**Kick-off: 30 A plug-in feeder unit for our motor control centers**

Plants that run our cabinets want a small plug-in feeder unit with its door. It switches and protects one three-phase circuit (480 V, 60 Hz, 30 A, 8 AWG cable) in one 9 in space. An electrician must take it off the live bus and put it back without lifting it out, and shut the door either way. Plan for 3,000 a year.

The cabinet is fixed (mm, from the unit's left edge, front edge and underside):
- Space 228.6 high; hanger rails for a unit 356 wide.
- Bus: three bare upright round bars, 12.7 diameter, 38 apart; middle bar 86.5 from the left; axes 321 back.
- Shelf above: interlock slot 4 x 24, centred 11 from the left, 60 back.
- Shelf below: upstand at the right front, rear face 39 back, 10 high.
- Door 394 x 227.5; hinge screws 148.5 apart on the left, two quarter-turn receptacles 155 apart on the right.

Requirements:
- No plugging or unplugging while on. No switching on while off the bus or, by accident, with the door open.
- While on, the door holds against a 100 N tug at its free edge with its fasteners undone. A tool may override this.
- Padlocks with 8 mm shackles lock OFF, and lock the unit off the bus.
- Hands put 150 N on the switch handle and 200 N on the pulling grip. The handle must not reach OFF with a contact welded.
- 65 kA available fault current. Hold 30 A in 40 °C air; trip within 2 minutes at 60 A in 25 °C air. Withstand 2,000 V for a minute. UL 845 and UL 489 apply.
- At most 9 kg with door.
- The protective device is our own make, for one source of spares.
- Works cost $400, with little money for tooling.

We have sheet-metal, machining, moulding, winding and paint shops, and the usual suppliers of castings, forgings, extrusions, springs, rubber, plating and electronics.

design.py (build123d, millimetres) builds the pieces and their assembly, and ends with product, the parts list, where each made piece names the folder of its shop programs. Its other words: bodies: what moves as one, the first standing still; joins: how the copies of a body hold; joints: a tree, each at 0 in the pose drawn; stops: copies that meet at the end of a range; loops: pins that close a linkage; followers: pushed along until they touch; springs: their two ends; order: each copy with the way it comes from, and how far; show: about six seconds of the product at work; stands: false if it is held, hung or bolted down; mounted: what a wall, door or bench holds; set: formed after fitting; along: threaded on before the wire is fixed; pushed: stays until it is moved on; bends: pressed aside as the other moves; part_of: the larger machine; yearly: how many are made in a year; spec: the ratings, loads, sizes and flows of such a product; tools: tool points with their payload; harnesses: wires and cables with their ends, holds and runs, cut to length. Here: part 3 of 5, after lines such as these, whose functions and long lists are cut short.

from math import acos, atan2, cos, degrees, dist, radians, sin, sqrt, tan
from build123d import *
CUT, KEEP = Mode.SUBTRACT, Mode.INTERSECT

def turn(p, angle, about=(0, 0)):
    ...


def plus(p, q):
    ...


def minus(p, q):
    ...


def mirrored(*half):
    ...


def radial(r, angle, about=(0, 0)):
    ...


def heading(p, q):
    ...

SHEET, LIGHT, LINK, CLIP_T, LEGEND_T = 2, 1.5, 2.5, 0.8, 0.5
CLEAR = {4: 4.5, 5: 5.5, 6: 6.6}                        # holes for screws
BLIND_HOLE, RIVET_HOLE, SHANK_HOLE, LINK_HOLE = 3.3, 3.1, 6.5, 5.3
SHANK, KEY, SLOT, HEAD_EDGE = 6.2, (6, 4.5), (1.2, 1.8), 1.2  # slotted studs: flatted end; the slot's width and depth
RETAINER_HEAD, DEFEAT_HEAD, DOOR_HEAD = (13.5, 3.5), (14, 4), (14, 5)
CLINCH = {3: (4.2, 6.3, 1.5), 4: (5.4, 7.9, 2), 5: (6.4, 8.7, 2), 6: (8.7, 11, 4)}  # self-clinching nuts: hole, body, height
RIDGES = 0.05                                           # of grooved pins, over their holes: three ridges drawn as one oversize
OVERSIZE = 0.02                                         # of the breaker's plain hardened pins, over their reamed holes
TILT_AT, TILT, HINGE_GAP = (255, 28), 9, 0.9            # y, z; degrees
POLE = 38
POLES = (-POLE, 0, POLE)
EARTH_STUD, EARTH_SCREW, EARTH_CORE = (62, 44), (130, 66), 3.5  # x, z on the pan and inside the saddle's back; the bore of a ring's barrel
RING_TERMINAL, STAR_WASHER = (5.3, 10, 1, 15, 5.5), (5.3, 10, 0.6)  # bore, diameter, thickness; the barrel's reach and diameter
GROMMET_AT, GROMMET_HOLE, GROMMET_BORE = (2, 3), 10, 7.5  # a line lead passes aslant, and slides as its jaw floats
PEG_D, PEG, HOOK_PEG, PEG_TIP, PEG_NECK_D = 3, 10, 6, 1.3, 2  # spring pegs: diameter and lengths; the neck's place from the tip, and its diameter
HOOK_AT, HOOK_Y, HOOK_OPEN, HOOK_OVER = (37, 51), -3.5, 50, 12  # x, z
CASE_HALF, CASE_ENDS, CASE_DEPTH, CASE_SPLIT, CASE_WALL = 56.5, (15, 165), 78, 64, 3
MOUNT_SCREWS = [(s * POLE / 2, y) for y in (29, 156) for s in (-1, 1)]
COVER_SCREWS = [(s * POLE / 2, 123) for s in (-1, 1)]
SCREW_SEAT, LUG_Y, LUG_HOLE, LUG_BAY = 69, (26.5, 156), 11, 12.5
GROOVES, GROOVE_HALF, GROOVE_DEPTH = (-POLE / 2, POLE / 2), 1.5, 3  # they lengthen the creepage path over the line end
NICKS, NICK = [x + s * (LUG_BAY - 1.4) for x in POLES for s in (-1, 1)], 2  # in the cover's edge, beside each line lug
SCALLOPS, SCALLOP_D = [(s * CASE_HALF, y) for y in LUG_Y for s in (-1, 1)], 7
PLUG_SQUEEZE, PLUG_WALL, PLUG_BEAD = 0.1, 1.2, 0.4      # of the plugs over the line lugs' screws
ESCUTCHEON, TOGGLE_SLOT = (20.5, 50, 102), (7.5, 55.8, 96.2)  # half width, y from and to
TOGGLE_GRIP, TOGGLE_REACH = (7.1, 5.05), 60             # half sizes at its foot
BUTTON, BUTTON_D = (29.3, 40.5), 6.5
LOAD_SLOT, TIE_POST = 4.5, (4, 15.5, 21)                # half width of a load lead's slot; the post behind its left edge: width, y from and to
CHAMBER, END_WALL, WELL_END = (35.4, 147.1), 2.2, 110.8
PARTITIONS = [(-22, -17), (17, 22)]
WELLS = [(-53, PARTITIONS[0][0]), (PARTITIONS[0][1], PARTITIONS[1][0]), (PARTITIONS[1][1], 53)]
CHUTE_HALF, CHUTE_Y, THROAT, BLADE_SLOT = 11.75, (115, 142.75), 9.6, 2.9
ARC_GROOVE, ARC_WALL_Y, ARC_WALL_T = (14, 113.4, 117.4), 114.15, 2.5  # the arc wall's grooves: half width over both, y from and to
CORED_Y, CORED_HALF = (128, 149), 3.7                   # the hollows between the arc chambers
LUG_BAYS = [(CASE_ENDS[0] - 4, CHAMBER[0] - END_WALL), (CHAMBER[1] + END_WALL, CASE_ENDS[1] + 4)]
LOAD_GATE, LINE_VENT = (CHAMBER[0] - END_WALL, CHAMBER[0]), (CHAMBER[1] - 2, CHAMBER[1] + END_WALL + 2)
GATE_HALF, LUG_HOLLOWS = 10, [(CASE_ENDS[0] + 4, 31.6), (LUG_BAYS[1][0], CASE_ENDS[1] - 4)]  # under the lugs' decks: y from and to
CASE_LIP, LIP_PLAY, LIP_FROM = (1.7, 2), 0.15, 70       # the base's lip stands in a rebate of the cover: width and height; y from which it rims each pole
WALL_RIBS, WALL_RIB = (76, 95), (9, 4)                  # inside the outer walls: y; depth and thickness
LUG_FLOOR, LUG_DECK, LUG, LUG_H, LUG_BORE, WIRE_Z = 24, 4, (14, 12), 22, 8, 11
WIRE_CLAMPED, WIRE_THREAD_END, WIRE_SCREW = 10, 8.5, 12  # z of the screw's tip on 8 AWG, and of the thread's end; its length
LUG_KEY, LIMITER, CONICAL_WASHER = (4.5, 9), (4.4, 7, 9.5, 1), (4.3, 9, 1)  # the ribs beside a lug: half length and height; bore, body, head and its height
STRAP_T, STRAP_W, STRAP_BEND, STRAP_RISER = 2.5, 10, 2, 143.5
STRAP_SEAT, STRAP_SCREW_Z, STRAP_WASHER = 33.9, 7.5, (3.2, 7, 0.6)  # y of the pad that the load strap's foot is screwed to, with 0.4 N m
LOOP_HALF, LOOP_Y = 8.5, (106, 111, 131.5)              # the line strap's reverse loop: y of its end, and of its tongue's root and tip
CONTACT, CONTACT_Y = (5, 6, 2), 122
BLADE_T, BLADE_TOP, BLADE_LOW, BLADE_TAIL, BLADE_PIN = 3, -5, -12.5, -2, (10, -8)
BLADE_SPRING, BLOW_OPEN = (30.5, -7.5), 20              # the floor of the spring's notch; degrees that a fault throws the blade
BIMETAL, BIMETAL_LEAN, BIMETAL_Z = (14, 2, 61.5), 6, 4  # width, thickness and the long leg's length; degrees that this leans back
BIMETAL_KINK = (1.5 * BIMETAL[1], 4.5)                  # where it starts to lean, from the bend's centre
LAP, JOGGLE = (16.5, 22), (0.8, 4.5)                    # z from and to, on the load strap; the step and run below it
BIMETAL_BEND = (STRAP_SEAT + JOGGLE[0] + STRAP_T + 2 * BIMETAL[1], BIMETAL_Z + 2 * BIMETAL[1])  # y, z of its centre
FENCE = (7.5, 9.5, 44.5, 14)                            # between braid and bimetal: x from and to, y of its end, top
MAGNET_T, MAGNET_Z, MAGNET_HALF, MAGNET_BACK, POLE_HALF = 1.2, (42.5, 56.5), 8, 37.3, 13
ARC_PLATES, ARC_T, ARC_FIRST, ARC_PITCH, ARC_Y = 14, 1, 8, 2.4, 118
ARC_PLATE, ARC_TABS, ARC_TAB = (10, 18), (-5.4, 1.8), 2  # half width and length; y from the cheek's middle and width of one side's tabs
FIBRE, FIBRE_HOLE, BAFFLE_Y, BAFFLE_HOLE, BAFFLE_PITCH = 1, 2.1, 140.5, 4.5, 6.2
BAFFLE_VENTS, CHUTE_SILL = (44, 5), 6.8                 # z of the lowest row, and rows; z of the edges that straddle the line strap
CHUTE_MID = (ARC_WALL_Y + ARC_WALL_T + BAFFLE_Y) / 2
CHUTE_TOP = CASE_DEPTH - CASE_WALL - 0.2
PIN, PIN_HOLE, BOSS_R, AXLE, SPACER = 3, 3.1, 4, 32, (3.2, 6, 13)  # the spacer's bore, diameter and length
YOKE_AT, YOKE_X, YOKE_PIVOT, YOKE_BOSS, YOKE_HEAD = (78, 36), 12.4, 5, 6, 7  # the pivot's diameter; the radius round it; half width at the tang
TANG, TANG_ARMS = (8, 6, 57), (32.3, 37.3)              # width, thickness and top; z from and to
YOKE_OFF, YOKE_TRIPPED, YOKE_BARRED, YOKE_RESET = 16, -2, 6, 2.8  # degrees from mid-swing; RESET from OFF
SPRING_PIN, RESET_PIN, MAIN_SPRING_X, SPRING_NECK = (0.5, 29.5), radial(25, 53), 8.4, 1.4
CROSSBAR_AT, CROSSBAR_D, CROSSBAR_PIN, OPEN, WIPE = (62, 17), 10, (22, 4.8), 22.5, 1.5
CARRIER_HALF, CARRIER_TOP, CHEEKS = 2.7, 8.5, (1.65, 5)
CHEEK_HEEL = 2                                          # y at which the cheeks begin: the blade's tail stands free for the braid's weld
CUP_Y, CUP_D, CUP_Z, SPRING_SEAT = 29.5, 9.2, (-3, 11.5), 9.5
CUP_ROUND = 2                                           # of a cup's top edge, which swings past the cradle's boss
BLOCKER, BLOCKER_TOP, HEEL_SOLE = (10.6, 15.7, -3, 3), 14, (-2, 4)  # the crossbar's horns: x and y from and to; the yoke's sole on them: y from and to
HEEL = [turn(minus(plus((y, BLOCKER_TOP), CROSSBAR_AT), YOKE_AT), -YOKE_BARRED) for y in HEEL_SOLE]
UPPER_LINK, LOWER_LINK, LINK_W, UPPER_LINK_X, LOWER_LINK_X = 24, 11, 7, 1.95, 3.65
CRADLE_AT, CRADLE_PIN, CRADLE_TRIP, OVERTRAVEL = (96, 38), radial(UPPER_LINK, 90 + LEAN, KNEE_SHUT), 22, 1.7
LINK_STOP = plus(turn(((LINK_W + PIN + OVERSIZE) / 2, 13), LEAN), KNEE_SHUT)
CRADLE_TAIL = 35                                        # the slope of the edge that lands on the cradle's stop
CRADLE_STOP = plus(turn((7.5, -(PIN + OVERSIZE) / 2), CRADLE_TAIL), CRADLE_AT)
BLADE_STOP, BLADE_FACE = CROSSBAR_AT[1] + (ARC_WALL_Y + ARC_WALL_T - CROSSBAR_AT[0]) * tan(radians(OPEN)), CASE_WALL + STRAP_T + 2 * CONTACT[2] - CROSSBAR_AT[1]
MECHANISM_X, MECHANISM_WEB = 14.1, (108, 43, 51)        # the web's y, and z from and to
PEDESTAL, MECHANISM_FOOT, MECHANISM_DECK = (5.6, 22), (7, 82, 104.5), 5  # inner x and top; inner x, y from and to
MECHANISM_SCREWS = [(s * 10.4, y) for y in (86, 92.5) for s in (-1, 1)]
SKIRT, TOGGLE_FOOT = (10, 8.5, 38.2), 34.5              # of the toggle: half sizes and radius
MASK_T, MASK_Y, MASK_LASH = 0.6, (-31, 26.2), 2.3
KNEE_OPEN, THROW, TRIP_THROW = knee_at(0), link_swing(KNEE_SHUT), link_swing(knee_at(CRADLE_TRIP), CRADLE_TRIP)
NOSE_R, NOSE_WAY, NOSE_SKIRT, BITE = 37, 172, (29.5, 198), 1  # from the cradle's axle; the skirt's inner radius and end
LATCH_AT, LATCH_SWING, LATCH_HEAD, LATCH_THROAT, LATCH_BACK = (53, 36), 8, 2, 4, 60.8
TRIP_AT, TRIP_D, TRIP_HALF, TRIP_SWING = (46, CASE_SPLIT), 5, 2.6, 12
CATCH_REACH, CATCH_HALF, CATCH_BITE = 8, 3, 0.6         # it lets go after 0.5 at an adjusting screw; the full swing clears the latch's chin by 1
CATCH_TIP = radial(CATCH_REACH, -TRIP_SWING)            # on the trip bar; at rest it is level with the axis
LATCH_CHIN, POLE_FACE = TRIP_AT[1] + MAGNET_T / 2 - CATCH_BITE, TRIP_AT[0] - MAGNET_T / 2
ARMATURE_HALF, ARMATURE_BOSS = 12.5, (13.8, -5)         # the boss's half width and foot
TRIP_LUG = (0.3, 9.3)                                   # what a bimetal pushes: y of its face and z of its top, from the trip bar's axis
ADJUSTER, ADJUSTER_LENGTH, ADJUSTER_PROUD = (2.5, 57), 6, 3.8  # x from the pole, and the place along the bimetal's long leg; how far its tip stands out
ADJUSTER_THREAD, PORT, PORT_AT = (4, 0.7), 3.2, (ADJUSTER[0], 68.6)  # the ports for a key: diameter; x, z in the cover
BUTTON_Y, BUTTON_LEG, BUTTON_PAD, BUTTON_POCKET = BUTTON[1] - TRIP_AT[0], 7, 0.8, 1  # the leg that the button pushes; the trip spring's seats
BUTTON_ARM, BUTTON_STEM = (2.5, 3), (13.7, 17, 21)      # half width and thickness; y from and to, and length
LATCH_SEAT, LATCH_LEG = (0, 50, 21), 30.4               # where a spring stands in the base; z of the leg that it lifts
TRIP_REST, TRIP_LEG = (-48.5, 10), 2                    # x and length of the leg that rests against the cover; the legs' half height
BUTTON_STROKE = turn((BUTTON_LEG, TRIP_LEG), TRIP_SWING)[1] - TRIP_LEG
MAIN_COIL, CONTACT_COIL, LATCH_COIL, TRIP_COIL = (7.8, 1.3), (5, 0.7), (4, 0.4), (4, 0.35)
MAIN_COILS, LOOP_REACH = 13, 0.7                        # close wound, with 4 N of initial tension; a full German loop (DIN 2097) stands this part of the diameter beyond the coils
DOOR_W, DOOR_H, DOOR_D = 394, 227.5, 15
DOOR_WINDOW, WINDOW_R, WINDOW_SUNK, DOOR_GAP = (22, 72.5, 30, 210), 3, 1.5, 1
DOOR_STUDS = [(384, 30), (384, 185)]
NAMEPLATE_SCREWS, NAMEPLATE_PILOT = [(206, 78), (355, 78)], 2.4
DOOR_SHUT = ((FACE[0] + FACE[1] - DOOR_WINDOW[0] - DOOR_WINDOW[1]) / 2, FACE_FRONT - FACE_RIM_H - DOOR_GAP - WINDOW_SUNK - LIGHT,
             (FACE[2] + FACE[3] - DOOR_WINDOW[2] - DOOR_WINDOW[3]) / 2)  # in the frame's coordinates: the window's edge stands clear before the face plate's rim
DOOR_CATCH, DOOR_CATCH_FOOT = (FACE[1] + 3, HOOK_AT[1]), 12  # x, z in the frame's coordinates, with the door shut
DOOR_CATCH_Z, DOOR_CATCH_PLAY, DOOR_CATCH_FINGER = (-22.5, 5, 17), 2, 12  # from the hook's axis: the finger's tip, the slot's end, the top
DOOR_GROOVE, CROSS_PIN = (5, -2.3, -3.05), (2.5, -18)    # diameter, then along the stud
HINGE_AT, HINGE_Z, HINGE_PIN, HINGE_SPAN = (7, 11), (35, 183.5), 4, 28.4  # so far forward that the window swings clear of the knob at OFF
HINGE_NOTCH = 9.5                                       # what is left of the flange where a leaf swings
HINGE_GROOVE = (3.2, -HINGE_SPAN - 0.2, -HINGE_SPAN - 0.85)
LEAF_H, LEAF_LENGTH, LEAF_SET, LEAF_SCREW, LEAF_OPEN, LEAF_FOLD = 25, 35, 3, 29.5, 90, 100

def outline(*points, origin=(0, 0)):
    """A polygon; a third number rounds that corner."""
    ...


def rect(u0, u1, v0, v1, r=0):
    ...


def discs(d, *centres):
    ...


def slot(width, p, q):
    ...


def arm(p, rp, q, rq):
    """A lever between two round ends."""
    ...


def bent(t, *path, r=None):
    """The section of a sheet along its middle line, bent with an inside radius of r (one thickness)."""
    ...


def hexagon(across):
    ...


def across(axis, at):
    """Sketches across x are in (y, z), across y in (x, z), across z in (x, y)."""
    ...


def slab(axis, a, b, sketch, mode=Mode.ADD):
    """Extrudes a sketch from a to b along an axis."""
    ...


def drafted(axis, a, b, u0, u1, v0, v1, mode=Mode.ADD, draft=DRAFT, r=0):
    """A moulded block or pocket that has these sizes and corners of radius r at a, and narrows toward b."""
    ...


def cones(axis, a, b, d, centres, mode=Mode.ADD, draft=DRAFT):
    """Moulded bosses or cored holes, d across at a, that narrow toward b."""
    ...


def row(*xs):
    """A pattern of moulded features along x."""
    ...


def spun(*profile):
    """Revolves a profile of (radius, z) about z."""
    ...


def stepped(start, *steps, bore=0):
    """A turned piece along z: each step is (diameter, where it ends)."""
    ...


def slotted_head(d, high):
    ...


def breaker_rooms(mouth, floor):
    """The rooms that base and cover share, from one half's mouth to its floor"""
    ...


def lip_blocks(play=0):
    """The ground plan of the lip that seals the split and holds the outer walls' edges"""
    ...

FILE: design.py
def base_pockets():
    """All that opens toward the cover."""
    top, (cy, cz), seat, (_, post, perch) = CASE_SPLIT, CROSSBAR_AT, CROSSBAR_D / 2 + 0.1, LATCH_SEAT
    floor, rim, wall, (deep, thick), (half, high) = CASE_WALL - 1, CASE_SPLIT + CASE_LIP[1], WELLS[2][1], WALL_RIB, LUG_KEY
    with BuildPart() as p:
        breaker_rooms(rim, CASE_WALL)
        with row(*POLES):
            for bay in LUG_BAYS:
                drafted("z", rim, LUG_FLOOR, -LUG_BAY, LUG_BAY, *bay, r=1)
            drafted("z", rim, LUG_FLOOR, -GATE_HALF, GATE_HALF, LOAD_GATE[0] - 2, LOAD_GATE[1] + 2)
            for sill, y in ((LUG_FLOOR - 1, LOAD_GATE[0] - 1), (CASE_WALL, LOAD_GATE[0])):  # the step clears the strap's bend
                drafted("z", rim, sill, -GATE_HALF, GATE_HALF, y, LOAD_GATE[1] + 2)
            drafted("z", rim, LUG_FLOOR, -THROAT, THROAT, *LINE_VENT)
            cones("z", LUG_FLOOR, LUG_FLOOR - LUG_DECK, LIMITER[1] + 0.2, [(0, y) for y in LUG_Y])
        with BuildPart(mode=CUT):  # the load straps' pads, the braids' fences, ribs that key the lugs and brace the walls, pedestals, and a post for the latch's spring
            with row(*POLES):
                slab("z", floor, LAP[0] - JOGGLE[1], rect(-GATE_HALF, GATE_HALF, LOAD_GATE[0], STRAP_SEAT))
                drafted("z", floor, FENCE[3], *FENCE[:2], BIMETAL_BEND[0] - 2 * BIMETAL[1], FENCE[2], r=0.8)
            for s in (-1, 1):
                with row(*POLES):
                    for y in LUG_Y:
                        drafted("z", LUG_FLOOR, LUG_FLOOR + high, *sorted((s * (LUG[0] / 2 + 0.1), s * (LUG_BAY + 1))), y - half, y + half)
                for y in WALL_RIBS:
                    drafted("z", floor, top - 2, *sorted((s * (wall - deep), s * (wall + 2))), y - thick / 2, y + thick / 2, r=1)
                drafted("z", floor, PEDESTAL[1], *sorted((s * PEDESTAL[0], s * POLE / 2)), MECHANISM_FOOT[1] - 1, MECHANISM_FOOT[2] + 1, r=1)
            drafted("z", floor, perch, -3, 3, post - 2.1, post + 3, r=1)
            cones("z", perch, perch + 3, LATCH_COIL[0] - 2 * LATCH_COIL[1] - 0.2, [(0, post)], draft=3)
        with row(*GROOVES):
            drafted("z", top, CASE_WALL, -GROOVE_HALF, GROOVE_HALF, CASE_ENDS[1] - GROOVE_DEPTH, CASE_ENDS[1] + 2)
        for a, b in PARTITIONS:
            slab("x", a - 1, b + 1, outline((cy - seat - 0.5, top), (cy - seat, cz - seat, 5), (cy + seat, cz - seat, 5), (cy + seat + 0.5, top)))
        cones("z", top, top - 20, 5, MOUNT_SCREWS)
        cones("z", top, top - 13, 3, COVER_SCREWS)
    return p.part


def base_moulding():
    (load, line), top = CASE_ENDS, CASE_SPLIT
    with BuildPart() as p:
        drafted("z", top, 0, -CASE_HALF, CASE_HALF, load, line, r=1.5)
        lip_blocks()
        add(base_pockets(), mode=CUT)
        with BuildPart(mode=CUT):  # cored from the back
            with row(*POLES):
                for hollow in LUG_HOLLOWS:
                    drafted("z", 0, LUG_FLOOR - LUG_DECK, -LUG_BAY, LUG_BAY, *hollow, r=1.5)
            with row(-POLE / 2, POLE / 2):
                for high, ends in ((top - 5, CORED_Y), (top - 5, (load + 3.5, load + 8.5)), (top - 18, (ARC_GROOVE[2] + 1, CORED_Y[0] + 5))):
                    drafted("z", 0, high, -CORED_HALF, CORED_HALF, *ends, r=1.8)
            cones("z", 0, top - 20, 7.5, MOUNT_SCREWS)
            with row(*[x for x, _ in MECHANISM_SCREWS[:2]]):
                drafted("z", 0, PEDESTAL[1] - MECHANISM_DECK, -3.2, 3.2, MECHANISM_SCREWS[0][1] - 3.2, MECHANISM_FOOT[2] - 2, r=3)
            cones("z", PEDESTAL[1] - MECHANISM_DECK, PEDESTAL[1], 3.3, MECHANISM_SCREWS)
    return p.part


def make_breaker_base():
    """A hole from the load end takes each load strap's screw, and lets a key reach it"""
    with BuildPart() as p:
        add(base_moulding())
        slab("y", CASE_ENDS[0], STRAP_SEAT + 1, discs(PORT, *[(x, STRAP_SCREW_Z) for x in POLES]), CUT)
    return p.part


def cover_pockets():
    """All that opens toward the base."""
    split, ceiling = CASE_SPLIT, CASE_DEPTH - CASE_WALL
    with BuildPart() as p:
        breaker_rooms(split, ceiling)
        lip_blocks(LIP_PLAY)
        with row(*POLES):
            for bay in LUG_BAYS:
                drafted("z", split, ceiling, -LUG_BAY, LUG_BAY, *bay, r=1)
            drafted("z", split, ceiling - 2, -THROAT, THROAT, *LINE_VENT)
        with row(-POLE / 2, POLE / 2):
            drafted("z", split, ceiling, 1 - CORED_HALF, CORED_HALF - 1, *CORED_Y, r=2)
    return p.part


def cover_moulding():
    (load, line), split, top, ceiling = CASE_ENDS, CASE_SPLIT, CASE_DEPTH, CASE_DEPTH - CASE_WALL
    (cy, cz), seat, neck = CROSSBAR_AT, CROSSBAR_D / 2 + 0.1, STRAP_W / 2 + 0.4
    rest_y, rest_z = plus(turn((TRIP_REST[1], TRIP_LEG), TRIP_SWING), TRIP_AT)
    stem, back, foot = BUTTON_ARM[0], BUTTON[1] + BUTTON_STEM[1], ceiling - BUTTON_STEM[2] - 1.5
    with BuildPart() as p:
        drafted("z", split, top, -CASE_HALF, CASE_HALF, load, line, draft=1.5, r=1.5)
        fillet(p.edges().group_by(Axis.Z)[-1], 1)
        drafted("z", top, top + 1, -ESCUTCHEON[0], *ESCUTCHEON, draft=20, r=2)
        with BuildPart(mode=CUT):  # openings in the face
            with row(*POLES):
                cones("z", top, ceiling, LUG_HOLE, [(0, y) for y in LUG_Y], draft=2)
                drafted("z", top, ceiling, -LOAD_SLOT, LOAD_SLOT, load - 1, LUG_Y[0], draft=2)
            with row(*GROOVES):
                drafted("z", top, split, -GROOVE_HALF, GROOVE_HALF, line - GROOVE_DEPTH, line + 2, r=1.2)
            with row(*NICKS):
                drafted("z", top, ceiling, -NICK / 2, NICK / 2, line - NICK, line + 2, r=0.8)
            cones("z", top, SCREW_SEAT, SCALLOP_D, SCALLOPS, draft=2)
            with BuildPart():  # the slot's ends lean as the toggle does
                drafted("z", top + 1, ceiling, -TOGGLE_SLOT[0], *TOGGLE_SLOT, draft=2)
                drafted("z", top + 1, ceiling, -POLE, POLE, *TOGGLE_SLOT[1:], KEEP, YOKE_OFF)
            for head, shank, screws in ((9.5, 4.7, MOUNT_SCREWS), (7.6, 4, COVER_SCREWS)):
                cones("z", top, SCREW_SEAT, head, screws, draft=2)
                cones("z", SCREW_SEAT, split, shank, screws)
            cones("z", top, ceiling, BUTTON_D + 0.4, [BUTTON])
        add(cover_pockets(), mode=CUT)
        with BuildPart():
            with row(*POLES):
                drafted("z", split, LUG_FLOOR + 0.3, 0.2 - GATE_HALF, GATE_HALF - 0.2, *LOAD_GATE)  # closes the load strap's gate
                drafted("z", LUG_FLOOR, LUG_FLOOR + STRAP_T + 0.3, -neck, neck, LOAD_GATE[0] - 1, LOAD_GATE[1] + 1, CUT)
                drafted("z", ceiling, split + 0.5, -LOAD_SLOT - TIE_POST[0], -LOAD_SLOT, *TIE_POST[1:], r=1)  # the load lead is tied to it
            for a, b in PARTITIONS:
                drafted("z", split, cz + seat, a, b, cy - seat - 0.3, cy + seat + 0.3)  # keeps the crossbar down
            cones("z", ceiling, rest_z, 4, [(TRIP_REST[0], rest_y)])  # the trip bar rests against it
            with row(BUTTON[0]):  # guides the button's stem
                drafted("z", ceiling, foot, -stem - 2.5, stem + 2.5, back - 2.5, back + 3, r=0.8)
                drafted("z", foot, ceiling, -stem - 0.35, stem + 0.35, back - 4, back + 0.35, CUT)
    return p.part


def make_breaker_cover():
    """Three ports in the wall behind the load lugs let a key reach the adjusting screws of the shut breaker"""
    with BuildPart() as p:
        add(cover_moulding())
        slab("y", LOAD_GATE[0] - 1, LOAD_GATE[1] + 1, discs(PORT, *[plus(PORT_AT, (x, 0)) for x in POLES]), CUT)
    return p.part


def make_terminal_plug():
    """Shuts the hole over a line lug's screw, which stays live at OFF. Pliers pull it out by its bar."""
    r, deep, bar = LUG_HOLE / 2 + PLUG_SQUEEZE, -CASE_WALL, PLUG_WALL * 0.75
    neck = r + deep * tan(radians(2))
    with BuildPart() as p:
        spun((0, 0), (r, 0), (neck, deep), (neck + PLUG_BEAD, deep - PLUG_BEAD), (neck - PLUG_BEAD, deep - 1.5), (0, deep - 1.5))
        with BuildPart(mode=CUT):
            cones("z", 0, deep + 0.5, 2 * (r - PLUG_WALL), [(0, 0)], draft=5)
            drafted("z", deep, 0, -r, r, -bar, bar, CUT, 2)
    return p.part


def make_lug():
    """Cut from an extrusion. An M8 screw clamps the lead; an M4 screw from below clamps lug, strap and a sleeve in the base, metal to metal."""
    wide, long = LUG
    with BuildPart() as p:
        slab("y", -long / 2, long / 2, rect(-wide / 2, wide / 2, 0, LUG_H, 1) - discs(LUG_BORE, (0, WIRE_Z)))
        slab("z", WIRE_THREAD_END, LUG_H, discs(8), CUT)
        slab("z", 0, WIRE_Z, discs(4), CUT)
    return p.part


def strap(y, half, shoulder, *path):
    """Bent along the path, and as wide as the lug's seat above the shoulder."""
    slab("x", -half, half, bent(STRAP_T, *path, r=STRAP_BEND))
    for s in (-1, 1):
        slab("y", *CASE_ENDS, outline((s * STRAP_W / 2, CASE_SPLIT), (s * STRAP_W / 2, shoulder, 1.3), (s * POLE, shoulder), (s * POLE, CASE_SPLIT)), CUT)
    slab("z", LUG_FLOOR, LUG_FLOOR + STRAP_T, discs(CLEAR[4], (0, y)), CUT)


def make_line_strap():
    """A slot turns the current back along a tongue under the blade, so that a fault throws the blade open. Beyond the contact the tongue leads the arc into the plates."""
    low, high, (end, root, tip), x = CASE_WALL + STRAP_T / 2, LUG_FLOOR + STRAP_T / 2, LOOP_Y, CONTACT[0] / 2
    with BuildPart() as p:
        strap(LUG_Y[1], LOOP_HALF, 13, (end, low), (STRAP_RISER, low), (STRAP_RISER, high), (LUG_Y[1] + LUG[1] / 2, high))
        slab("z", CASE_WALL, CASE_WALL + STRAP_T, outline(*mirrored((x, tip, 1.3), (x, root, 1.2), (x + STRAP_T, root, 1.2), (x + STRAP_T, tip + STRAP_T, 3.8))), CUT)
    return p.part


def make_load_strap():
    """Carries bimetal and magnet. Its foot is set back clear of the bimetal, and has a screw of its own in the base, so that work at the lug leaves the setting alone."""
    high, foot, (step, run) = LUG_FLOOR + STRAP_T / 2, STRAP_SEAT + STRAP_T / 2, JOGGLE
    with BuildPart() as p:
        strap(LUG_Y[0], MAGNET_HALF, 20.5, (LUG_Y[0] - LUG[1] / 2, high), (foot + step, high), (foot + step, LAP[0]), (foot, LAP[0] - run), (foot, CASE_WALL + 0.3))
        slab("y", STRAP_SEAT, STRAP_SEAT + STRAP_T, discs(3, (0, STRAP_SCREW_Z)), CUT)
    return p.part


def make_bimetal():
    """Thermostat metal TM1, about the centre of its bend, with the active layer inside. The load current heats it, and the hairpin gives it the length
    to move 0.04 a kelvin. The screw in its tip is set under current to trip within two minutes at 200% in 25 C air, and to hold 30 A in 40 C air."""
    (wide, t, long), lean, (x, up) = BIMETAL, BIMETAL_LEAN, ADJUSTER
    leg, root = Pos(0, *BIMETAL_KINK) * Rot(lean, 0, 0), 1
    with BuildPart() as p:
        slab("x", -wide / 2, wide / 2, discs(4 * t) - discs(2 * t) - rect(-2 * t, 2 * t, 0, 2 * t))
        slab("x", -wide / 2, wide / 2, bent(t, (BIMETAL_KINK[0], 0), BIMETAL_KINK, radial(root, 90 + lean, BIMETAL_KINK)))
        slab("y", -2 * t, -t, outline(*mirrored((wide / 2, 0), (wide / 2, LAP[1] - BIMETAL_BEND[1], 1))))
        blade = outline((-wide / 2, root), (wide / 2, root), (wide / 2, long, 1), (2 * x - wide / 2, long, 1), (2 * x - wide / 2, long - 7, 3), (-wide / 2, long - 16, 3))
        extrude(leg * (Plane.XZ * (blade - discs(ADJUSTER_THREAD[0], (x, up)))), t / 2, both=True)
    return p.part


def make_magnet():
    """A soft-iron hat round the bimetal: some 650 A draw the armature to its brims. Its legs are brazed to the load strap's edges."""
    t, h, (low, top) = MAGNET_T, MAGNET_T / 2, MAGNET_Z
    x, heel, foot = MAGNET_HALF + h, STRAP_SEAT + JOGGLE[0], LAP[0] - 1.5
    leg = outline((MAGNET_BACK + 1, low), (POLE_FACE - t - 1, low), (heel + 4, foot, 1), (heel, foot, 1), (heel, LAP[1] - 2, 1), (CHAMBER[0] + 0.3, LUG_FLOOR, 1))
    with BuildPart() as p:
        slab("z", low, top, bent(t, *mirrored((x, MAGNET_BACK - h), (x, POLE_FACE - h), (POLE_HALF, POLE_FACE - h)), r=0.8))
        for s in (-1, 1):
            slab("x", s * MAGNET_HALF, s * (MAGNET_HALF + t), leg)
    return p.part


def make_armature():
    """Its dovetail is moulded into the trip bar; the arch keeps it away from the latch."""
    low, neck = MAGNET_Z[0] - TRIP_AT[1], ARMATURE_BOSS[1]
    shape = mirrored((3.5, low + 3, 2), (6.5, low, 1), (ARMATURE_HALF, low, 1), (ARMATURE_HALF, neck + 0.8, 0.6), (8.5, neck + 0.8, 0.7), (10.5, -1.2, 0.6), (6.5, -1.2, 0.6), (5.5, neck + 2, 0.7))
    with BuildPart() as p:
        slab("y", -MAGNET_T / 2, MAGNET_T / 2, outline(*shape))
    return p.part


def catch_blank():
    with BuildPart() as p:
        slab("z", -MAGNET_T / 2, MAGNET_T / 2, outline(*mirrored((CATCH_HALF + 2, -1.2, 0.6), (CATCH_HALF + 2, 1, 0.6), (CATCH_HALF, 1, 0.6), (CATCH_HALF, CATCH_REACH, 0.6))))
    return p.part


def make_catch():
    """Moulded into the trip bar; the latch's head leans on its end, which is ground square to the line from the bar's axis."""
    with BuildPart() as p:
        add(catch_blank())
        slab("x", -CATCH_HALF, CATCH_HALF, Pos(CATCH_TIP[0], 0) * Rot(0, 0, -TRIP_SWING) * rect(0, 1, -MAGNET_T, MAGNET_T), CUT)
    return p.part


def make_trip_bar():
    """About its axis, with the armatures on the magnets. Any pole's bimetal or magnet turns it, and so trips all three."""
    (sx, sy), half, ((a, b), (c, d)), (boss, foot), (face, top) = TRIP_REST, TRIP_HALF, PARTITIONS, ARMATURE_BOSS, TRIP_LUG
    seat = [turn((y, BUTTON_PAD), -TRIP_SWING) for y in (BUTTON_Y - 4, BUTTON_Y, 0)]
    with BuildPart() as pad:  # level at rest, with a pip for the trip spring
        drafted("z", 0, half + 1, -2.5, 2.5, BUTTON_Y - 2.2, -1)
        slab("x", -3, 3, outline(seat[0], seat[2], (seat[2][0], top), (seat[0][0], top)), CUT)
        drafted("z", 0, -1, -2.5, 2.5, BUTTON_Y - 2.2, -1)
        cones("z", seat[1][1] - 0.5, seat[1][1] + 1.5, 3.2, [(0, seat[1][0])], draft=TRIP_SWING + 3)
    with BuildPart() as p:
        slab("x", -POLE, POLE, discs(TRIP_D))
        for s in (-1, 1):
            for left, right in ((-POLE - boss, a - 0.4), (b + 0.4, c - 0.4), (d + 0.4, POLE + boss)):
                drafted("z", 0, s * half, left, right, -half, half)
            for x, reach in ((sx, sy), (BUTTON[0], BUTTON_LEG)):
                drafted("z", 0, s * TRIP_LEG, x - 2.5, x + 2.5, 0, reach)
        with row(*POLES):
            drafted("z", 0, foot, -boss, boss, -half, half)
            drafted("z", 0, top, ADJUSTER[0] - 3.5, ADJUSTER[0] + 3.5, face, half)
            add(make_armature(), mode=CUT)
        with row(BUTTON[0]):
            add(pad.part)
        add(Pos(0, 0, CATCH_TIP[1]) * make_catch(), mode=CUT)
    return p.part


def make_trip_button():
    """About its flange, which the trip spring holds up against the cover. Its arm reaches over the trip bar and pushes a leg straight down; its stem runs in the cover."""
    r, proud, (half, thick), (near, far, long) = BUTTON_D / 2, CASE_WALL + 1.2, BUTTON_ARM, BUTTON_STEM
    toe = TRIP_AT[1] + TRIP_LEG + BUTTON_STROKE - CASE_DEPTH + CASE_WALL
    with BuildPart() as p:
        spun((0, 0), (r + 0.05, 0), (r, proud, 0.5), (0, proud))
        cones("z", 0, -thick, BUTTON_D + 2, [(0, 0)])
        for start, end in ((0, -thick), (near - 3.2, toe), (near, -long)):
            drafted("z", 0, end, -half, half, start, far)
        cones("z", -thick, -BUTTON_POCKET, TRIP_COIL[0] + 0.4, [(0, 0)], CUT)
    return p.part


def blade_ways():
    """A cup for each contact spring, and a slot whose roof stops the blade when a fault throws it open."""
    roof = [turn((y, BLADE_TOP), BLOW_OPEN, BLADE_PIN) for y in (BLADE_PIN[0], CUP_Y + CUP_D)]
    with BuildPart() as p:
        with row(*POLES):
            drafted("z", CUP_Z[0], SPRING_SEAT, -CHEEKS[0] - 0.1, CHEEKS[0] + 0.1, BLADE_PIN[0], CUP_Y + CUP_D / 2 + 1)
        slab("x", -CASE_HALF, CASE_HALF, outline(*roof, (roof[1][0], roof[0][1])), KEEP)
        with row(*POLES):
            cones("z", CUP_Z[0], SPRING_SEAT, CONTACT_COIL[0] + 1.8, [(0, CUP_Y)], draft=3)
    return p.part


def crossbar_moulding():
    r, end, (inner, outer), (x0, x1, y0, y1) = CROSSBAR_D / 2, POLE + CHEEKS[1] + 0.8, PARTITIONS[1], BLOCKER
    collars = [q for a, b in ((inner - 3, inner - 0.9), (outer + 0.9, outer + 3)) for q in ((a, r), (a + 0.1, r + 2), (b - 0.1, r + 2), (b, r))]
    with BuildPart() as carrier:
        drafted("z", 0, CARRIER_TOP, -CARRIER_HALF, CARRIER_HALF, 0, CUP_Y)
        slab("x", -r, r, outline((0, r - 0.5), (CROSSBAR_PIN[0] - BOSS_R, CARRIER_TOP), (0, CARRIER_TOP)), CUT)
        drafted("z", 0, CUP_Z[0], -BOSS_R, BOSS_R, 0, CUP_Y)
        for z in CUP_Z:
            cones("z", 0, z, CUP_D, [(0, CUP_Y)])
        fillet(carrier.edges().group_by(Axis.Z)[-1], CUP_ROUND)
        for s in (-1, 1):
            with BuildPart():
                drafted("z", 0, -13, *sorted(s * c for c in CHEEKS), -r, 3 * r)
                slab("x", -r, r, outline((CHEEK_HEEL, 0), (CHEEK_HEEL + 0.2, -10), plus((-4, -4.3), BLADE_PIN), plus((4, -4.3, 3), BLADE_PIN), (BLADE_PIN[0] + 4.3, 0)), KEEP)
    with BuildPart() as horns:  # they stand under the yoke's heels as long as a contact is shut
        for s in (-1, 1):
            drafted("z", 0, BLOCKER_TOP, *sorted((s * x0, s * x1)), y0, y1)
    with BuildPart() as p:
        revolve(outline(*mirrored(*collars, (end, r), (end + 0.2, 0))), Axis.X)
        with row(*POLES):
            add(carrier.part)
        add(horns.part)
        add(blade_ways(), mode=CUT)
    return p.part


def make_crossbar():
    """About its axis, as the contacts touch. Each blade's pin runs freely in two cheeks; a spring in a cup presses on the blade."""
    with BuildPart() as p:
        add(crossbar_moulding())
        slab("x", -CASE_HALF, CASE_HALF, discs(PIN_HOLE, BLADE_PIN, CROSSBAR_PIN), CUT)
    return p.part


def make_blade():
    """Its tail rests on the crossbar until the contacts touch; the notch seats the spring, and the tip's horn takes the arc off the contact.
    The notch's outer wall leans away, so that it stands clear of the spring when the blade is blown open."""
    tip, top, low, (y, floor), seat = CONTACT_Y - CROSSBAR_AT[0], BLADE_TOP, BLADE_LOW, BLADE_SPRING, CONTACT_COIL[0] / 2 + 0.4
    back = [(BLADE_TAIL, top, 1), (y + 7.5, top, 5), (tip - 4, 0, 2), (tip + 3.5, 0, 2)]
    belly = [(tip + 3.5, BLADE_FACE), (tip - 6, BLADE_FACE), (tip - 16, low + 3.5, 5), (y + 5, low, 5), (y - 7, low, 5), (BLADE_PIN[0] - 3, low + 1.5), (BLADE_TAIL, top - 3.5, 1)]
    notch = outline((y - seat, 0), (y - seat, floor), (y + seat, floor), (y + seat - floor * tan(radians(BLOW_OPEN)), 0))
    with BuildPart() as p:
        slab("x", -BLADE_T / 2, BLADE_T / 2, outline(*back, *belly) + discs(8.4, BLADE_PIN))
        slab("x", -BLADE_T / 2, BLADE_T / 2, discs(PIN, BLADE_PIN) + notch, CUT)
    return p.part


def make_contact():
    wide, long, t = CONTACT
    with BuildPart() as p:
        slab("z", 0, t, rect(-wide / 2, wide / 2, -long / 2, long / 2, 0.5))
    return p.part


def arc_tabs(side):
    """The two sides' tabs are staggered, and every other plate is turned over, which leaves webs between the cheeks' holes."""
    return [-side * y for y in ARC_TABS]


def make_arc_plate():
    """Its notch draws the arc in, to be split and cooled."""
    (half, long), h = ARC_PLATE, ARC_T / 2
    with BuildPart() as p:
        slab("z", -h, h, outline((0, long - 6, 1), *mirrored((half, long, 1), (half, 0, 1), (5, 0, 1), (3.5, long - 10, 2))))
        for s in (-1, 1):
            for y in (CHUTE_MID - ARC_Y + tab for tab in arc_tabs(s)):
                slab("z", -h, h, rect(s * half, s * (half + FIBRE), y - ARC_TAB / 2, y + ARC_TAB / 2))
    return p.part


def make_arc_cheek():
    """About its middle. The corners of the plates' tabs bite into its holes."""
    half = BAFFLE_Y - CHUTE_MID - 0.1
    seats = [(y, ARC_FIRST + k * ARC_PITCH) for k in range(ARC_PLATES) for y in arc_tabs(k % 2 * 2 - 1)]
    with BuildPart() as p:
        slab("x", 0, FIBRE, rect(-half, half, CASE_WALL, CHUTE_TOP, 0.5) - discs(FIBRE_HOLE, *seats))
    return p.part


def make_vent_baffle():
    """Unbroken behind the plates, it shields the line strap's riser. The gas rises in the flue before it, and leaves by holes above the top plate."""
    half, leg, (first, rows) = ARC_PLATE[0] + FIBRE, LOOP_HALF + 0.3, BAFFLE_VENTS
    vents = [(s * BAFFLE_PITCH, first + k * BAFFLE_PITCH) for s in (-1, 0, 1) for k in range(rows)]
    with BuildPart() as p:
        slab("y", 0, LIGHT, outline(*mirrored((leg, CHUTE_SILL, 0.5), (leg, CASE_WALL, 0.5), (half, CASE_WALL, 0.5), (half, CHUTE_TOP, 0.5))))
        slab("y", 0, LIGHT, discs(BAFFLE_HOLE, *vents), CUT)
    return p.part


def make_arc_wall():
    """Shuts the arc chamber's front, and stops the blade. Both edges stand in grooves of the base from the floor up, and follow their draft."""
    leg, half = LOOP_HALF + 0.3, ARC_GROOVE[0]
    fork = (BLADE_SLOT, BLADE_STOP, 1), (BLADE_SLOT, CHUTE_SILL, 1), (leg, CHUTE_SILL, 0.5), (leg, CASE_WALL, 0.5)
    with BuildPart() as p:
        slab("y", 0, ARC_WALL_T, outline(*mirrored(*fork, (half - 0.85, CASE_WALL, 0.5), (half - 0.25, CHUTE_TOP, 0.5))))
    return p.part


def make_mechanism_frame():
    """It stands on two pedestals, astride the middle blade and clear of it; its sides reach over the crossbar to carry the latch."""
    t, h, (web, low, top), (toe, near, far), floor = SHEET, SHEET / 2, MECHANISM_WEB, MECHANISM_FOOT, PEDESTAL[1]
    x, rear, ankle, nose, chin = MECHANISM_X + h, web - t - 0.5, floor + 2 * t + 0.5, LATCH_AT[0] - BOSS_R, LATCH_AT[1] - BOSS_R
    side = outline((near, ankle), (far, ankle), (rear, CRADLE_AT[1] - 2, 3), (rear, top), (rear - 6, top, 3), (nose, LATCH_AT[1] + BOSS_R - 1, 3.5), (nose, chin, 3.5), (near - 10, chin, 3))
    with BuildPart() as p:
        slab("z", low, top, bent(t, *mirrored((x, web + h), (x, rear))))
        for s in (-1, 1):
            slab("x", s * MECHANISM_X, s * (MECHANISM_X + t), side - discs(YOKE_PIVOT, YOKE_AT) - discs(PIN, CRADLE_AT, CRADLE_STOP, LATCH_AT))
            slab("y", near, far, bent(t, (s * x, ankle), (s * x, floor + h), (s * toe, floor + h)))
        slab("z", floor, floor + t, discs(3, *MECHANISM_SCREWS), CUT)
    return p.part


def make_yoke():
    """One of two sides, about its pivot, in mid-swing. It carries a spring's upper end across the cradle's pin.
    If a contact has welded, its sole lands flat on a horn of the crossbar, and the handle stops short of OFF."""
    (toe, instep), (low, top), half, r = HEEL, TANG_ARMS, TANG[1] / 2, YOKE_BOSS
    head = mirrored((half, low), (half, top), (YOKE_HEAD, top, 1))
    side = [plus((-0.3, 5, 3), toe), (*toe, 0.5), instep, (r - 1, -r - 1, r), plus((5.5, 0, 3.5), RESET_PIN), (YOKE_HEAD, low - 3, 3), *head[::-1], (-YOKE_HEAD, 20, 10)]
    with BuildPart() as p:
        slab("x", 0, LIGHT, outline(*side) - discs(YOKE_PIVOT + 0.1) - discs(PIN, SPRING_PIN, RESET_PIN))
    return p.part


def make_toggle_tang():
    """Its arms are welded into the yoke's sides; its stem takes the bail's force inside the toggle."""
    (wide, t, top), (low, high), end = TANG, TANG_ARMS, YOKE_X + LIGHT
    with BuildPart() as p:
        slab("y", -t / 2, t / 2, outline(*mirrored((end, low), (end, high), (wide / 2, high, 0.5), (wide / 2, top, 1))))
    return p.part


def make_yoke_pin():
    """Staked into the yoke's side; a main spring hangs in its neck."""
    neck = YOKE_X - MAIN_SPRING_X - SPRING_NECK / 2
    with BuildPart() as p:
        stepped(-LIGHT - 0.7, (4.2, -LIGHT), (PIN, 0), (4.5, neck), (PEG_NECK_D, neck + SPRING_NECK), (4.5, neck + SPRING_NECK + 1))
    return p.part


def make_knee_pin():
    """Joins the four links; the main springs hang in its necks."""
    d, inner, outer = PIN + 0.04, MAIN_SPRING_X - SPRING_NECK / 2, MAIN_SPRING_X + SPRING_NECK / 2
    with BuildPart() as p:
        stepped(-outer - 2, (d, -outer), (PEG_NECK_D, -inner), (d, inner), (PEG_NECK_D, outer), (d, outer + 2))
    return p.part


def toggle_socket():
    u, v = (size / 2 + 0.3 for size in TANG[:2])
    with BuildPart() as p:
        for half, top in ((SKIRT[0] + 1, TANG_ARMS[1] + 0.1), (u, TANG[2])):
            drafted("z", TOGGLE_FOOT, top, -half, half, -v, v)
    return p.part


def make_toggle():
    """An insulating cap, bonded on the tang; its skirt lies under the cover."""
    foot, (wide, thick), (half, long, radius), v = TOGGLE_FOOT, TOGGLE_GRIP, SKIRT, TANG[1] / 2 + 0.3
    with BuildPart() as p:
        drafted("z", foot, radius + 1, -half, half, -long, long)
        slab("x", -half, half, discs(2 * radius), KEEP)
        drafted("z", foot, radius + 1, -half - 1, half + 1, -v, v, CUT)
        drafted("z", TANG_ARMS[1] + 0.1, TOGGLE_REACH, -wide, wide, -thick, thick)
        fillet(p.edges().group_by(Axis.Z)[-1], 1.5)
        add(toggle_socket(), mode=CUT)
    return p.part


def make_slot_mask():
    """The toggle drags it along under the cover; with the toggle's skirt it keeps the slot shut."""
    wide, thick = (half + 0.4 for half in TOGGLE_GRIP)
    side, tongue, shoulder = WELLS[1][1] - 0.4, THROAT - 0.8, MASK_Y[1] - 3.5
    with BuildPart() as p:
        slab("z", 0, MASK_T, outline(*mirrored((side, MASK_Y[0], 2), (side, shoulder, 2), (tongue, shoulder, 1), (tongue, MASK_Y[1], 1))))
        slab("z", 0, MASK_T, rect(-wide, wide, -thick - MASK_LASH, thick + MASK_LASH, 0.5), CUT)
    return p.part

def on_nose(r, stock=0):
    """A place on the face where the cradle's nose meets the latch."""
    return plus(turn((r, -stock), NOSE_WAY), CRADLE_AT)


def make_cradle(stock=0):
    """Carries the upper links. Unlatched, it flies up and breaks the knee wherever the toggle is held. The yoke's pin resets it by its horn,
    whose shoulder eases the last degrees."""
    tripped, off, reset = (turn(plus(turn(RESET_PIN, yoke), YOKE_AT), trip, CRADLE_AT)
                           for yoke, trip in ((YOKE_TRIPPED, CRADLE_TRIP), (YOKE_OFF, 0), (YOKE_OFF + YOKE_RESET, -OVERTRAVEL)))
    r, flank, shoulder = (PIN + OVERSIZE) / 2, heading(tripped, off), heading(off, reset)
    horn = [plus(turn((-2, r, 1.5), flank), tripped), plus(turn((-0.5, r, 1), shoulder), off), plus(turn((1, r, 2), shoulder), reset)]
    inner, end = NOSE_SKIRT
    back = [plus(turn(q, CRADLE_TAIL + CRADLE_TRIP), CRADLE_AT) for q in ((0, 0), (11, 0, 2))] + [plus((-5, 10, 3), CRADLE_AT)]
    skirt = [on_nose(NOSE_R + 4, stock), radial(NOSE_R + 4, end, CRADLE_AT), (*radial(inner + 3, end, CRADLE_AT), 1), (CRADLE_AT[0] - inner, KNEE_OPEN[1] + 3.5, 3)]
    shape = [*back, *horn, plus((-1.8, 3.5, 3.5), CRADLE_PIN), (*on_nose(NOSE_R - 4, stock), 1), *skirt, plus((-4.5, 4.2, 1.5), CRADLE_AT)]
    with BuildPart() as p:
        slab("x", -SHEET / 2, SHEET / 2, (outline(*shape, origin=CRADLE_AT) & discs(2 * NOSE_R)) + discs(2 * BOSS_R))
        slab("x", -SHEET / 2, SHEET / 2, discs(PIN_HOLE) + discs(PIN, minus(CRADLE_PIN, CRADLE_AT), minus(LINK_STOP, CRADLE_AT)), CUT)
    return p.part


def make_latch(stock=0):
    """The cradle's nose would push its hook aside at any friction up to 0.5, but its head leans on the catch. Its leg stands on the latch spring."""
    (y, z), face, chin, seat, leg = LATCH_AT, TRIP_AT[0] + CATCH_REACH, LATCH_CHIN, LATCH_SEAT[1], LATCH_LEG
    throat, crown = face + LATCH_THROAT, chin + LATCH_HEAD
    belly = [(*radial(NOSE_R + gap, NOSE_WAY + below, CRADLE_AT), 1) for gap, below in ((0, 6), (1.3, 3.5))]  # rests on the skirt while the cradle is reset
    hook = [(y + 2.8, z - BOSS_R, 3), *belly, (*on_nose(NOSE_R + 1.3, -stock), 0.5), on_nose(NOSE_R - BITE, -stock)]
    head = [(LATCH_BACK, chin - 1, 2), (throat, crown, 1), (face - stock, crown, 0.5), (face - stock, chin), (throat, chin, 0.5), (throat, chin - 7, 5)]
    peg = [(seat - 2.2, leg), (seat - 1.1, leg), (seat - 1, leg - 2, 0.5), (seat + 1, leg - 2, 0.5), (seat + 1.1, leg), (seat + 2.4, leg)]
    with BuildPart() as p:
        slab("x", -SHEET / 2, SHEET / 2, outline(*hook, *head, (y + 0.8, z + BOSS_R, 2), (y - 3.5, z + 2.5, 3), *peg, origin=LATCH_AT) - discs(PIN_HOLE))
    return p.part


def toggle_link(length):
    """Runs on the pin at its origin; the other pin is pressed in."""
    slab("x", -LIGHT / 2, LIGHT / 2, slot(LINK_W, (0, 0), (length, 0)) - discs(PIN_HOLE) - discs(PIN, (length, 0)))


def make_upper_link():
    with BuildPart() as p:
        toggle_link(UPPER_LINK)
    return p.part


def make_lower_link():
    with BuildPart() as p:
        toggle_link(LOWER_LINK)
    return p.part


# ---------------------------------------------------------------- door

def make_door():
    t, h, sunk = LIGHT, LIGHT / 2, WINDOW_SUNK
    x0, x1, z0, z1 = DOOR_WINDOW
    rim = lambda e: rect(x0 - e, x1 + e, z0 - e, z1 + e, WINDOW_R + e)
    with BuildPart() as p:
        slab("z", t + h, DOOR_H - t - h, bent(t, (h, DOOR_D), (h, h), (DOOR_W - h, h), (DOOR_W - h, DOOR_D), r=h))
        slab("x", t + h, DOOR_W - t - h, bent(t, (DOOR_D, h), (h, h), (h, DOOR_H - h), (DOOR_D, DOOR_H - h), r=h))
        for x in (0, DOOR_W - t):  # the side flanges close the corners
            slab("x", x, x + t, rect(t + h, DOOR_D, 0, DOOR_H))
        for z in HINGE_Z:
            slab("x", 0, t, rect(HINGE_NOTCH, DOOR_D, z - HINGE_SPAN / 2, z + HINGE_SPAN / 2), CUT)
        for y, mode in ((t, Mode.ADD), (0, CUT)):  # the window's edge is sunk toward the face plate
            loft([across("y", y) * rim(t + sunk), across("y", y + sunk) * rim(t)], ruled=True, mode=mode)
        slab("y", 0, DOOR_D, rim(0) + discs(SHANK_HOLE, *DOOR_STUDS) + discs(NAMEPLATE_PILOT, *NAMEPLATE_SCREWS), CUT)
    return p.part


def make_door_catch():
    """An angle beside the window, which leads a tug to the door's flanges. The door hook swings up into its slot, in front of its finger"""
    t, h, (tip, end, top), skin = SHEET, SHEET / 2, DOOR_CATCH_Z, DOOR_SHUT[1] + LIGHT
    leg, lip = HOOK_Y - DOOR_GAP - 0.2 - skin, HOOK_Y + LINK + DOOR_CATCH_PLAY - skin
    back, low = lip + DOOR_CATCH_FINGER, DOOR_SHUT[2] - DOOR_CATCH[1] + 2 * t
    finger = [(lip, end, 2), (lip, tip + 2), (lip + 1, tip, 0.5), (lip + 5, tip, 2), (back, end - 5, 5), (back, top, 5)]
    with BuildPart() as p:
        slab("z", low, low + DOOR_H - 4 * t, bent(t, (DOOR_CATCH_FOOT, h), (h, h), (h, leg)))
        slab("x", 0, t, outline((leg - t, 0), (leg, 0), (leg, end, 2), *finger, (leg, top, 3), (leg, top + 4), (leg - t, top + 4)))
    return p.part


def make_hinge_clip():
    t, h = LIGHT, LIGHT / 2
    z, web = HINGE_SPAN / 2 - h, LIGHT + h - HINGE_AT[1]
    with BuildPart() as p:
        slab("x", -4.5, 9, bent(t, (5, -z), (web, -z), (web, z), (5, z)))
        slab("z", -z - t, z + t, discs(HINGE_PIN + 0.1), CUT)
    return p.part


def make_hinge_leaf():
    """About its pin, as it stands when the door is open. It is screwed to the cabinet's corner channel."""
    t, h, eye = LIGHT, LIGHT / 2, HINGE_PIN + 0.2
    y = eye / 2 + h
    with BuildPart() as p:
        slab("z", -LEAF_H / 2, LEAF_H / 2, discs(eye + 2 * t) - discs(eye) - rect(-5, 0, 0, 5))
        slab("z", -LEAF_H / 2, LEAF_H / 2, bent(t, (0, y), (-17, y), (-20, y - LEAF_SET), (-LEAF_LENGTH, y - LEAF_SET)))  # no dart across the step
        slab("y", -5, 5, discs(CLEAR[4], (-LEAF_SCREW, 0)), CUT)
    return p.part


def make_hinge_pin():
    """An E-clip keeps it in, so that the door can be taken off"""
    r, (groove, start, end) = HINGE_PIN / 2, HINGE_GROOVE
    with BuildPart() as p:
        spun((0, 1.5), (3.5, 1.5, 0.8), (3.5, 0), (r, 0), (r, end - 1.5), (r - 0.6, end - 3), (0, end - 3))
        slab("z", start, end, discs(2 * HINGE_PIN) - discs(groove), CUT)
    return p.part


def make_door_stud():
    """A captive quarter-turn stud; its cross pin enters the cabinet's receptacle."""
    with BuildPart() as p:
        slotted_head(*DOOR_HEAD)
        stepped(0, (SHANK, DOOR_GROOVE[1]), (DOOR_GROOVE[0], DOOR_GROOVE[2]), (SHANK, -22))
        slab("x", -4, 4, discs(CROSS_PIN[0], (0, CROSS_PIN[1])), CUT)
    return p.part


# ---------------------------------------------------------------- springs and standard parts

def make_spring(outer, wire_d, length, eyes=False):
    bore, eye = outer - 2 * wire_d, outer / 2
    start = max(LOOP_REACH * outer, PEG_D) if eyes else 0
    with BuildPart() as p:
        stepped(start, (outer, length - start), bore=bore)
        for z in (eye, length - eye) if eyes else ():
            slab("y", -wire_d / 2, wire_d / 2, discs(outer, (0, z)) - discs(bore, (0, z)))
    return p.part


def make_pan_screw(d, length, head, high):
    with BuildPart() as p:
        spun((0, -length), (d / 2, -length), (d / 2, 0), (head / 2, 0), (head / 2, high, high * 0.6), (0, high))
        slab("z", high * 0.4, high, rect(-d / 2, d / 2, -0.4, 0.4) + rect(-0.4, 0.4, -d / 2, d / 2), CUT)
    return p.part


def make_slotted_screw(d, length, head, high):
    with BuildPart() as p:
        slotted_head(head, high)
        stepped(0, (d, -length))
    return p.part


def make_socket_screw(d, length, head, high, key, edge=0.4):
    with BuildPart() as p:
        spun((0, -length), (d / 2, -length), (d / 2, 0), (head / 2, 0), (head / 2, high, edge), (0, high))
        slab("z", high * 0.45, high, hexagon(key), CUT)
    return p.part


def make_countersunk_screw(d, length, head, key):
    with BuildPart() as p:
        spun((0, -length), (d / 2, -length), (d / 2, (d - head) / 2), (head / 2, 0), (0, 0))
        slab("z", -0.45 * d, 0, hexagon(key), CUT)
    return p.part


def make_set_screw(d, length):
    with BuildPart() as p:
        stepped(0, (d, -length))
        slab("z", -0.39 * length, 0, hexagon(d / 2), CUT)
    return p.part


def make_hex_screw(d, length, key, washer):
    """Slotted hexagon washer head."""
    high = 1.2 + 0.7 * d
    with BuildPart() as p:
        stepped(-length, (d, 0), (washer, 1.2))
        slab("z", 1.2, high, hexagon(key))
        slab("z", high - 2, high, rect(-key, key, -0.7, 0.7), CUT)
    return p.part


def make_blind_rivet():
    with BuildPart() as p:
        spun((0.9, 1.1), (2.2, 1), (3.4, 0.3), (3.4, 0), (1.6, 0), (1.6, -2 * LIGHT), (2.3, -2 * LIGHT), (2.3, -4.5), (1.6, -6), (0.9, -6))
    return p.part


def make_solid_rivet(d, grip):
    r, head, high = d / 2, 0.875 * d, 0.6 * d
    with BuildPart() as p:
        spun((0, high), (head, high, high - 0.1), (head, 0), (r, 0), (r, -grip), (head, -grip), (head, -grip - high, high - 0.1), (0, -grip - high))
    return p.part


def make_dowel(d, length, over=RIDGES):
    """A grooved pin, drawn over its ridges, or a plain one."""
    with BuildPart() as p:
        stepped(0, (d + over, length))
        chamfer(p.edges().filter_by(GeomType.CIRCLE), 0.3)
    return p.part


def make_centre_grooved_pin(d, length):
    """Its ridges grip the middle piece; the plain ends run in the outer ones."""
    with BuildPart() as p:
        add(make_dowel(d, length, 0))
        stepped((length - BLADE_T) / 2, (d + RIDGES, (length + BLADE_T) / 2))
    return p.part


def make_limiter():
    """Takes the lug screw's load past the plastic; its head only holds the joint to the base."""
    bore, body, head, high = LIMITER
    with BuildPart() as p:
        stepped(0, (body, LUG_DECK), (head, LUG_DECK + high), bore=bore)
    return p.part


def make_port_plug():
    with BuildPart() as p:
        stepped(-END_WALL, (PORT + PLUG_SQUEEZE, 0), (PORT + 2, 0.8))
    return p.part


def make_spring_peg(length):
    with BuildPart() as p:
        stepped(0, (PEG_D, length - PEG_TIP - 0.5), (PEG_NECK_D, length - PEG_TIP + 0.5), (PEG_D, length))
    return p.part


def make_clinch_nut(d):
    shank, body, high = CLINCH[d]
    with BuildPart() as p:
        stepped(-0.9, (shank, 0), (body, high), bore=d)
    return p.part


def make_clinch_stud(d, length):
    with BuildPart() as p:
        stepped(0, (d, length))
    return p.part


def make_nut(d, key, high):
    with BuildPart() as p:
        slab("z", 0, high, hexagon(key) - discs(d))
    return p.part


def make_ring_terminal():
    bore, outer, t, reach, barrel = RING_TERMINAL
    with BuildPart() as p:
        slab("z", 0, t, arm((0, 0), outer / 2, (reach / 2, 0), barrel / 2) - discs(bore))
        slab("x", reach / 2, reach, discs(barrel, (0, barrel / 2 + 0.1)) - discs(EARTH_CORE, (0, barrel / 2 + 0.1)))
    return p.part


def make_grommet():
    with BuildPart() as p:
        stepped(-1, (GROMMET_HOLE + 1.8, 0), (GROMMET_HOLE, SHEET), (GROMMET_HOLE + 1.8, SHEET + 1), bore=GROMMET_BORE)
    return p.part


def make_washer(bore, outer, t):
    with BuildPart() as p:
        stepped(0, (outer, t), bore=bore)
    return p.part


def make_split_washer(bore, outer, t):
    with BuildPart() as p:
        slab("z", 0, t, discs(outer) - discs(bore) - rect(-0.4, 0.4, 0, outer))
    return p.part


def make_e_clip(groove, outer, t=0.7):
    with BuildPart() as p:
        slab("z", 0, t, discs(outer) - discs(groove) - rect(0, outer, -0.41 * groove, 0.41 * groove))
    return p.part


# ---------------------------------------------------------------- places

RIGHT, LEFT, FORWARD, REARWARD, DOWN = Rot(0, 90, 90), Rot(0, -90, 90), Rot(90, 0, 0), Rot(-90, 0, 0), Rot(180, 0, 0)  # where a piece's z points


def at(x, p=(0, 0), angle=0):
    return Pos(x, *p) * Rot(angle, 0, 0)


def front(p, y):
    return Pos(p[0], y, p[1])


def point(place, *p):
    return tuple((place * Pos(*p)).position)


def way(place, *v):
    return tuple(Vector(point(place, *v)) - place.position)


def hooked(a, b, size):
    """The ends of a tension spring whose eyes reach round the necks of pegs at a and b."""
    beyond = (Vector(b) - Vector(a)).normalized() * (PEG_NECK_D / 2 + size[1])
    return tuple(Vector(a) - beyond), tuple(Vector(b) + beyond)


def coil(ends, outer, wire_d, pegs=None):
    """pegs: the way of the pegs that a tension spring's eyes hang on."""
    along = Vector(ends[1]) - Vector(ends[0])
    return Plane(ends[0], x_dir=pegs and along.cross(Vector(pegs)), z_dir=along).location * make_spring(outer, wire_d, round(dist(*ends), 2), bool(pegs))


MODULE = at(0, TILT_AT, TILT) * Pos(0, -TILT_AT[0], -TILT_AT[1])
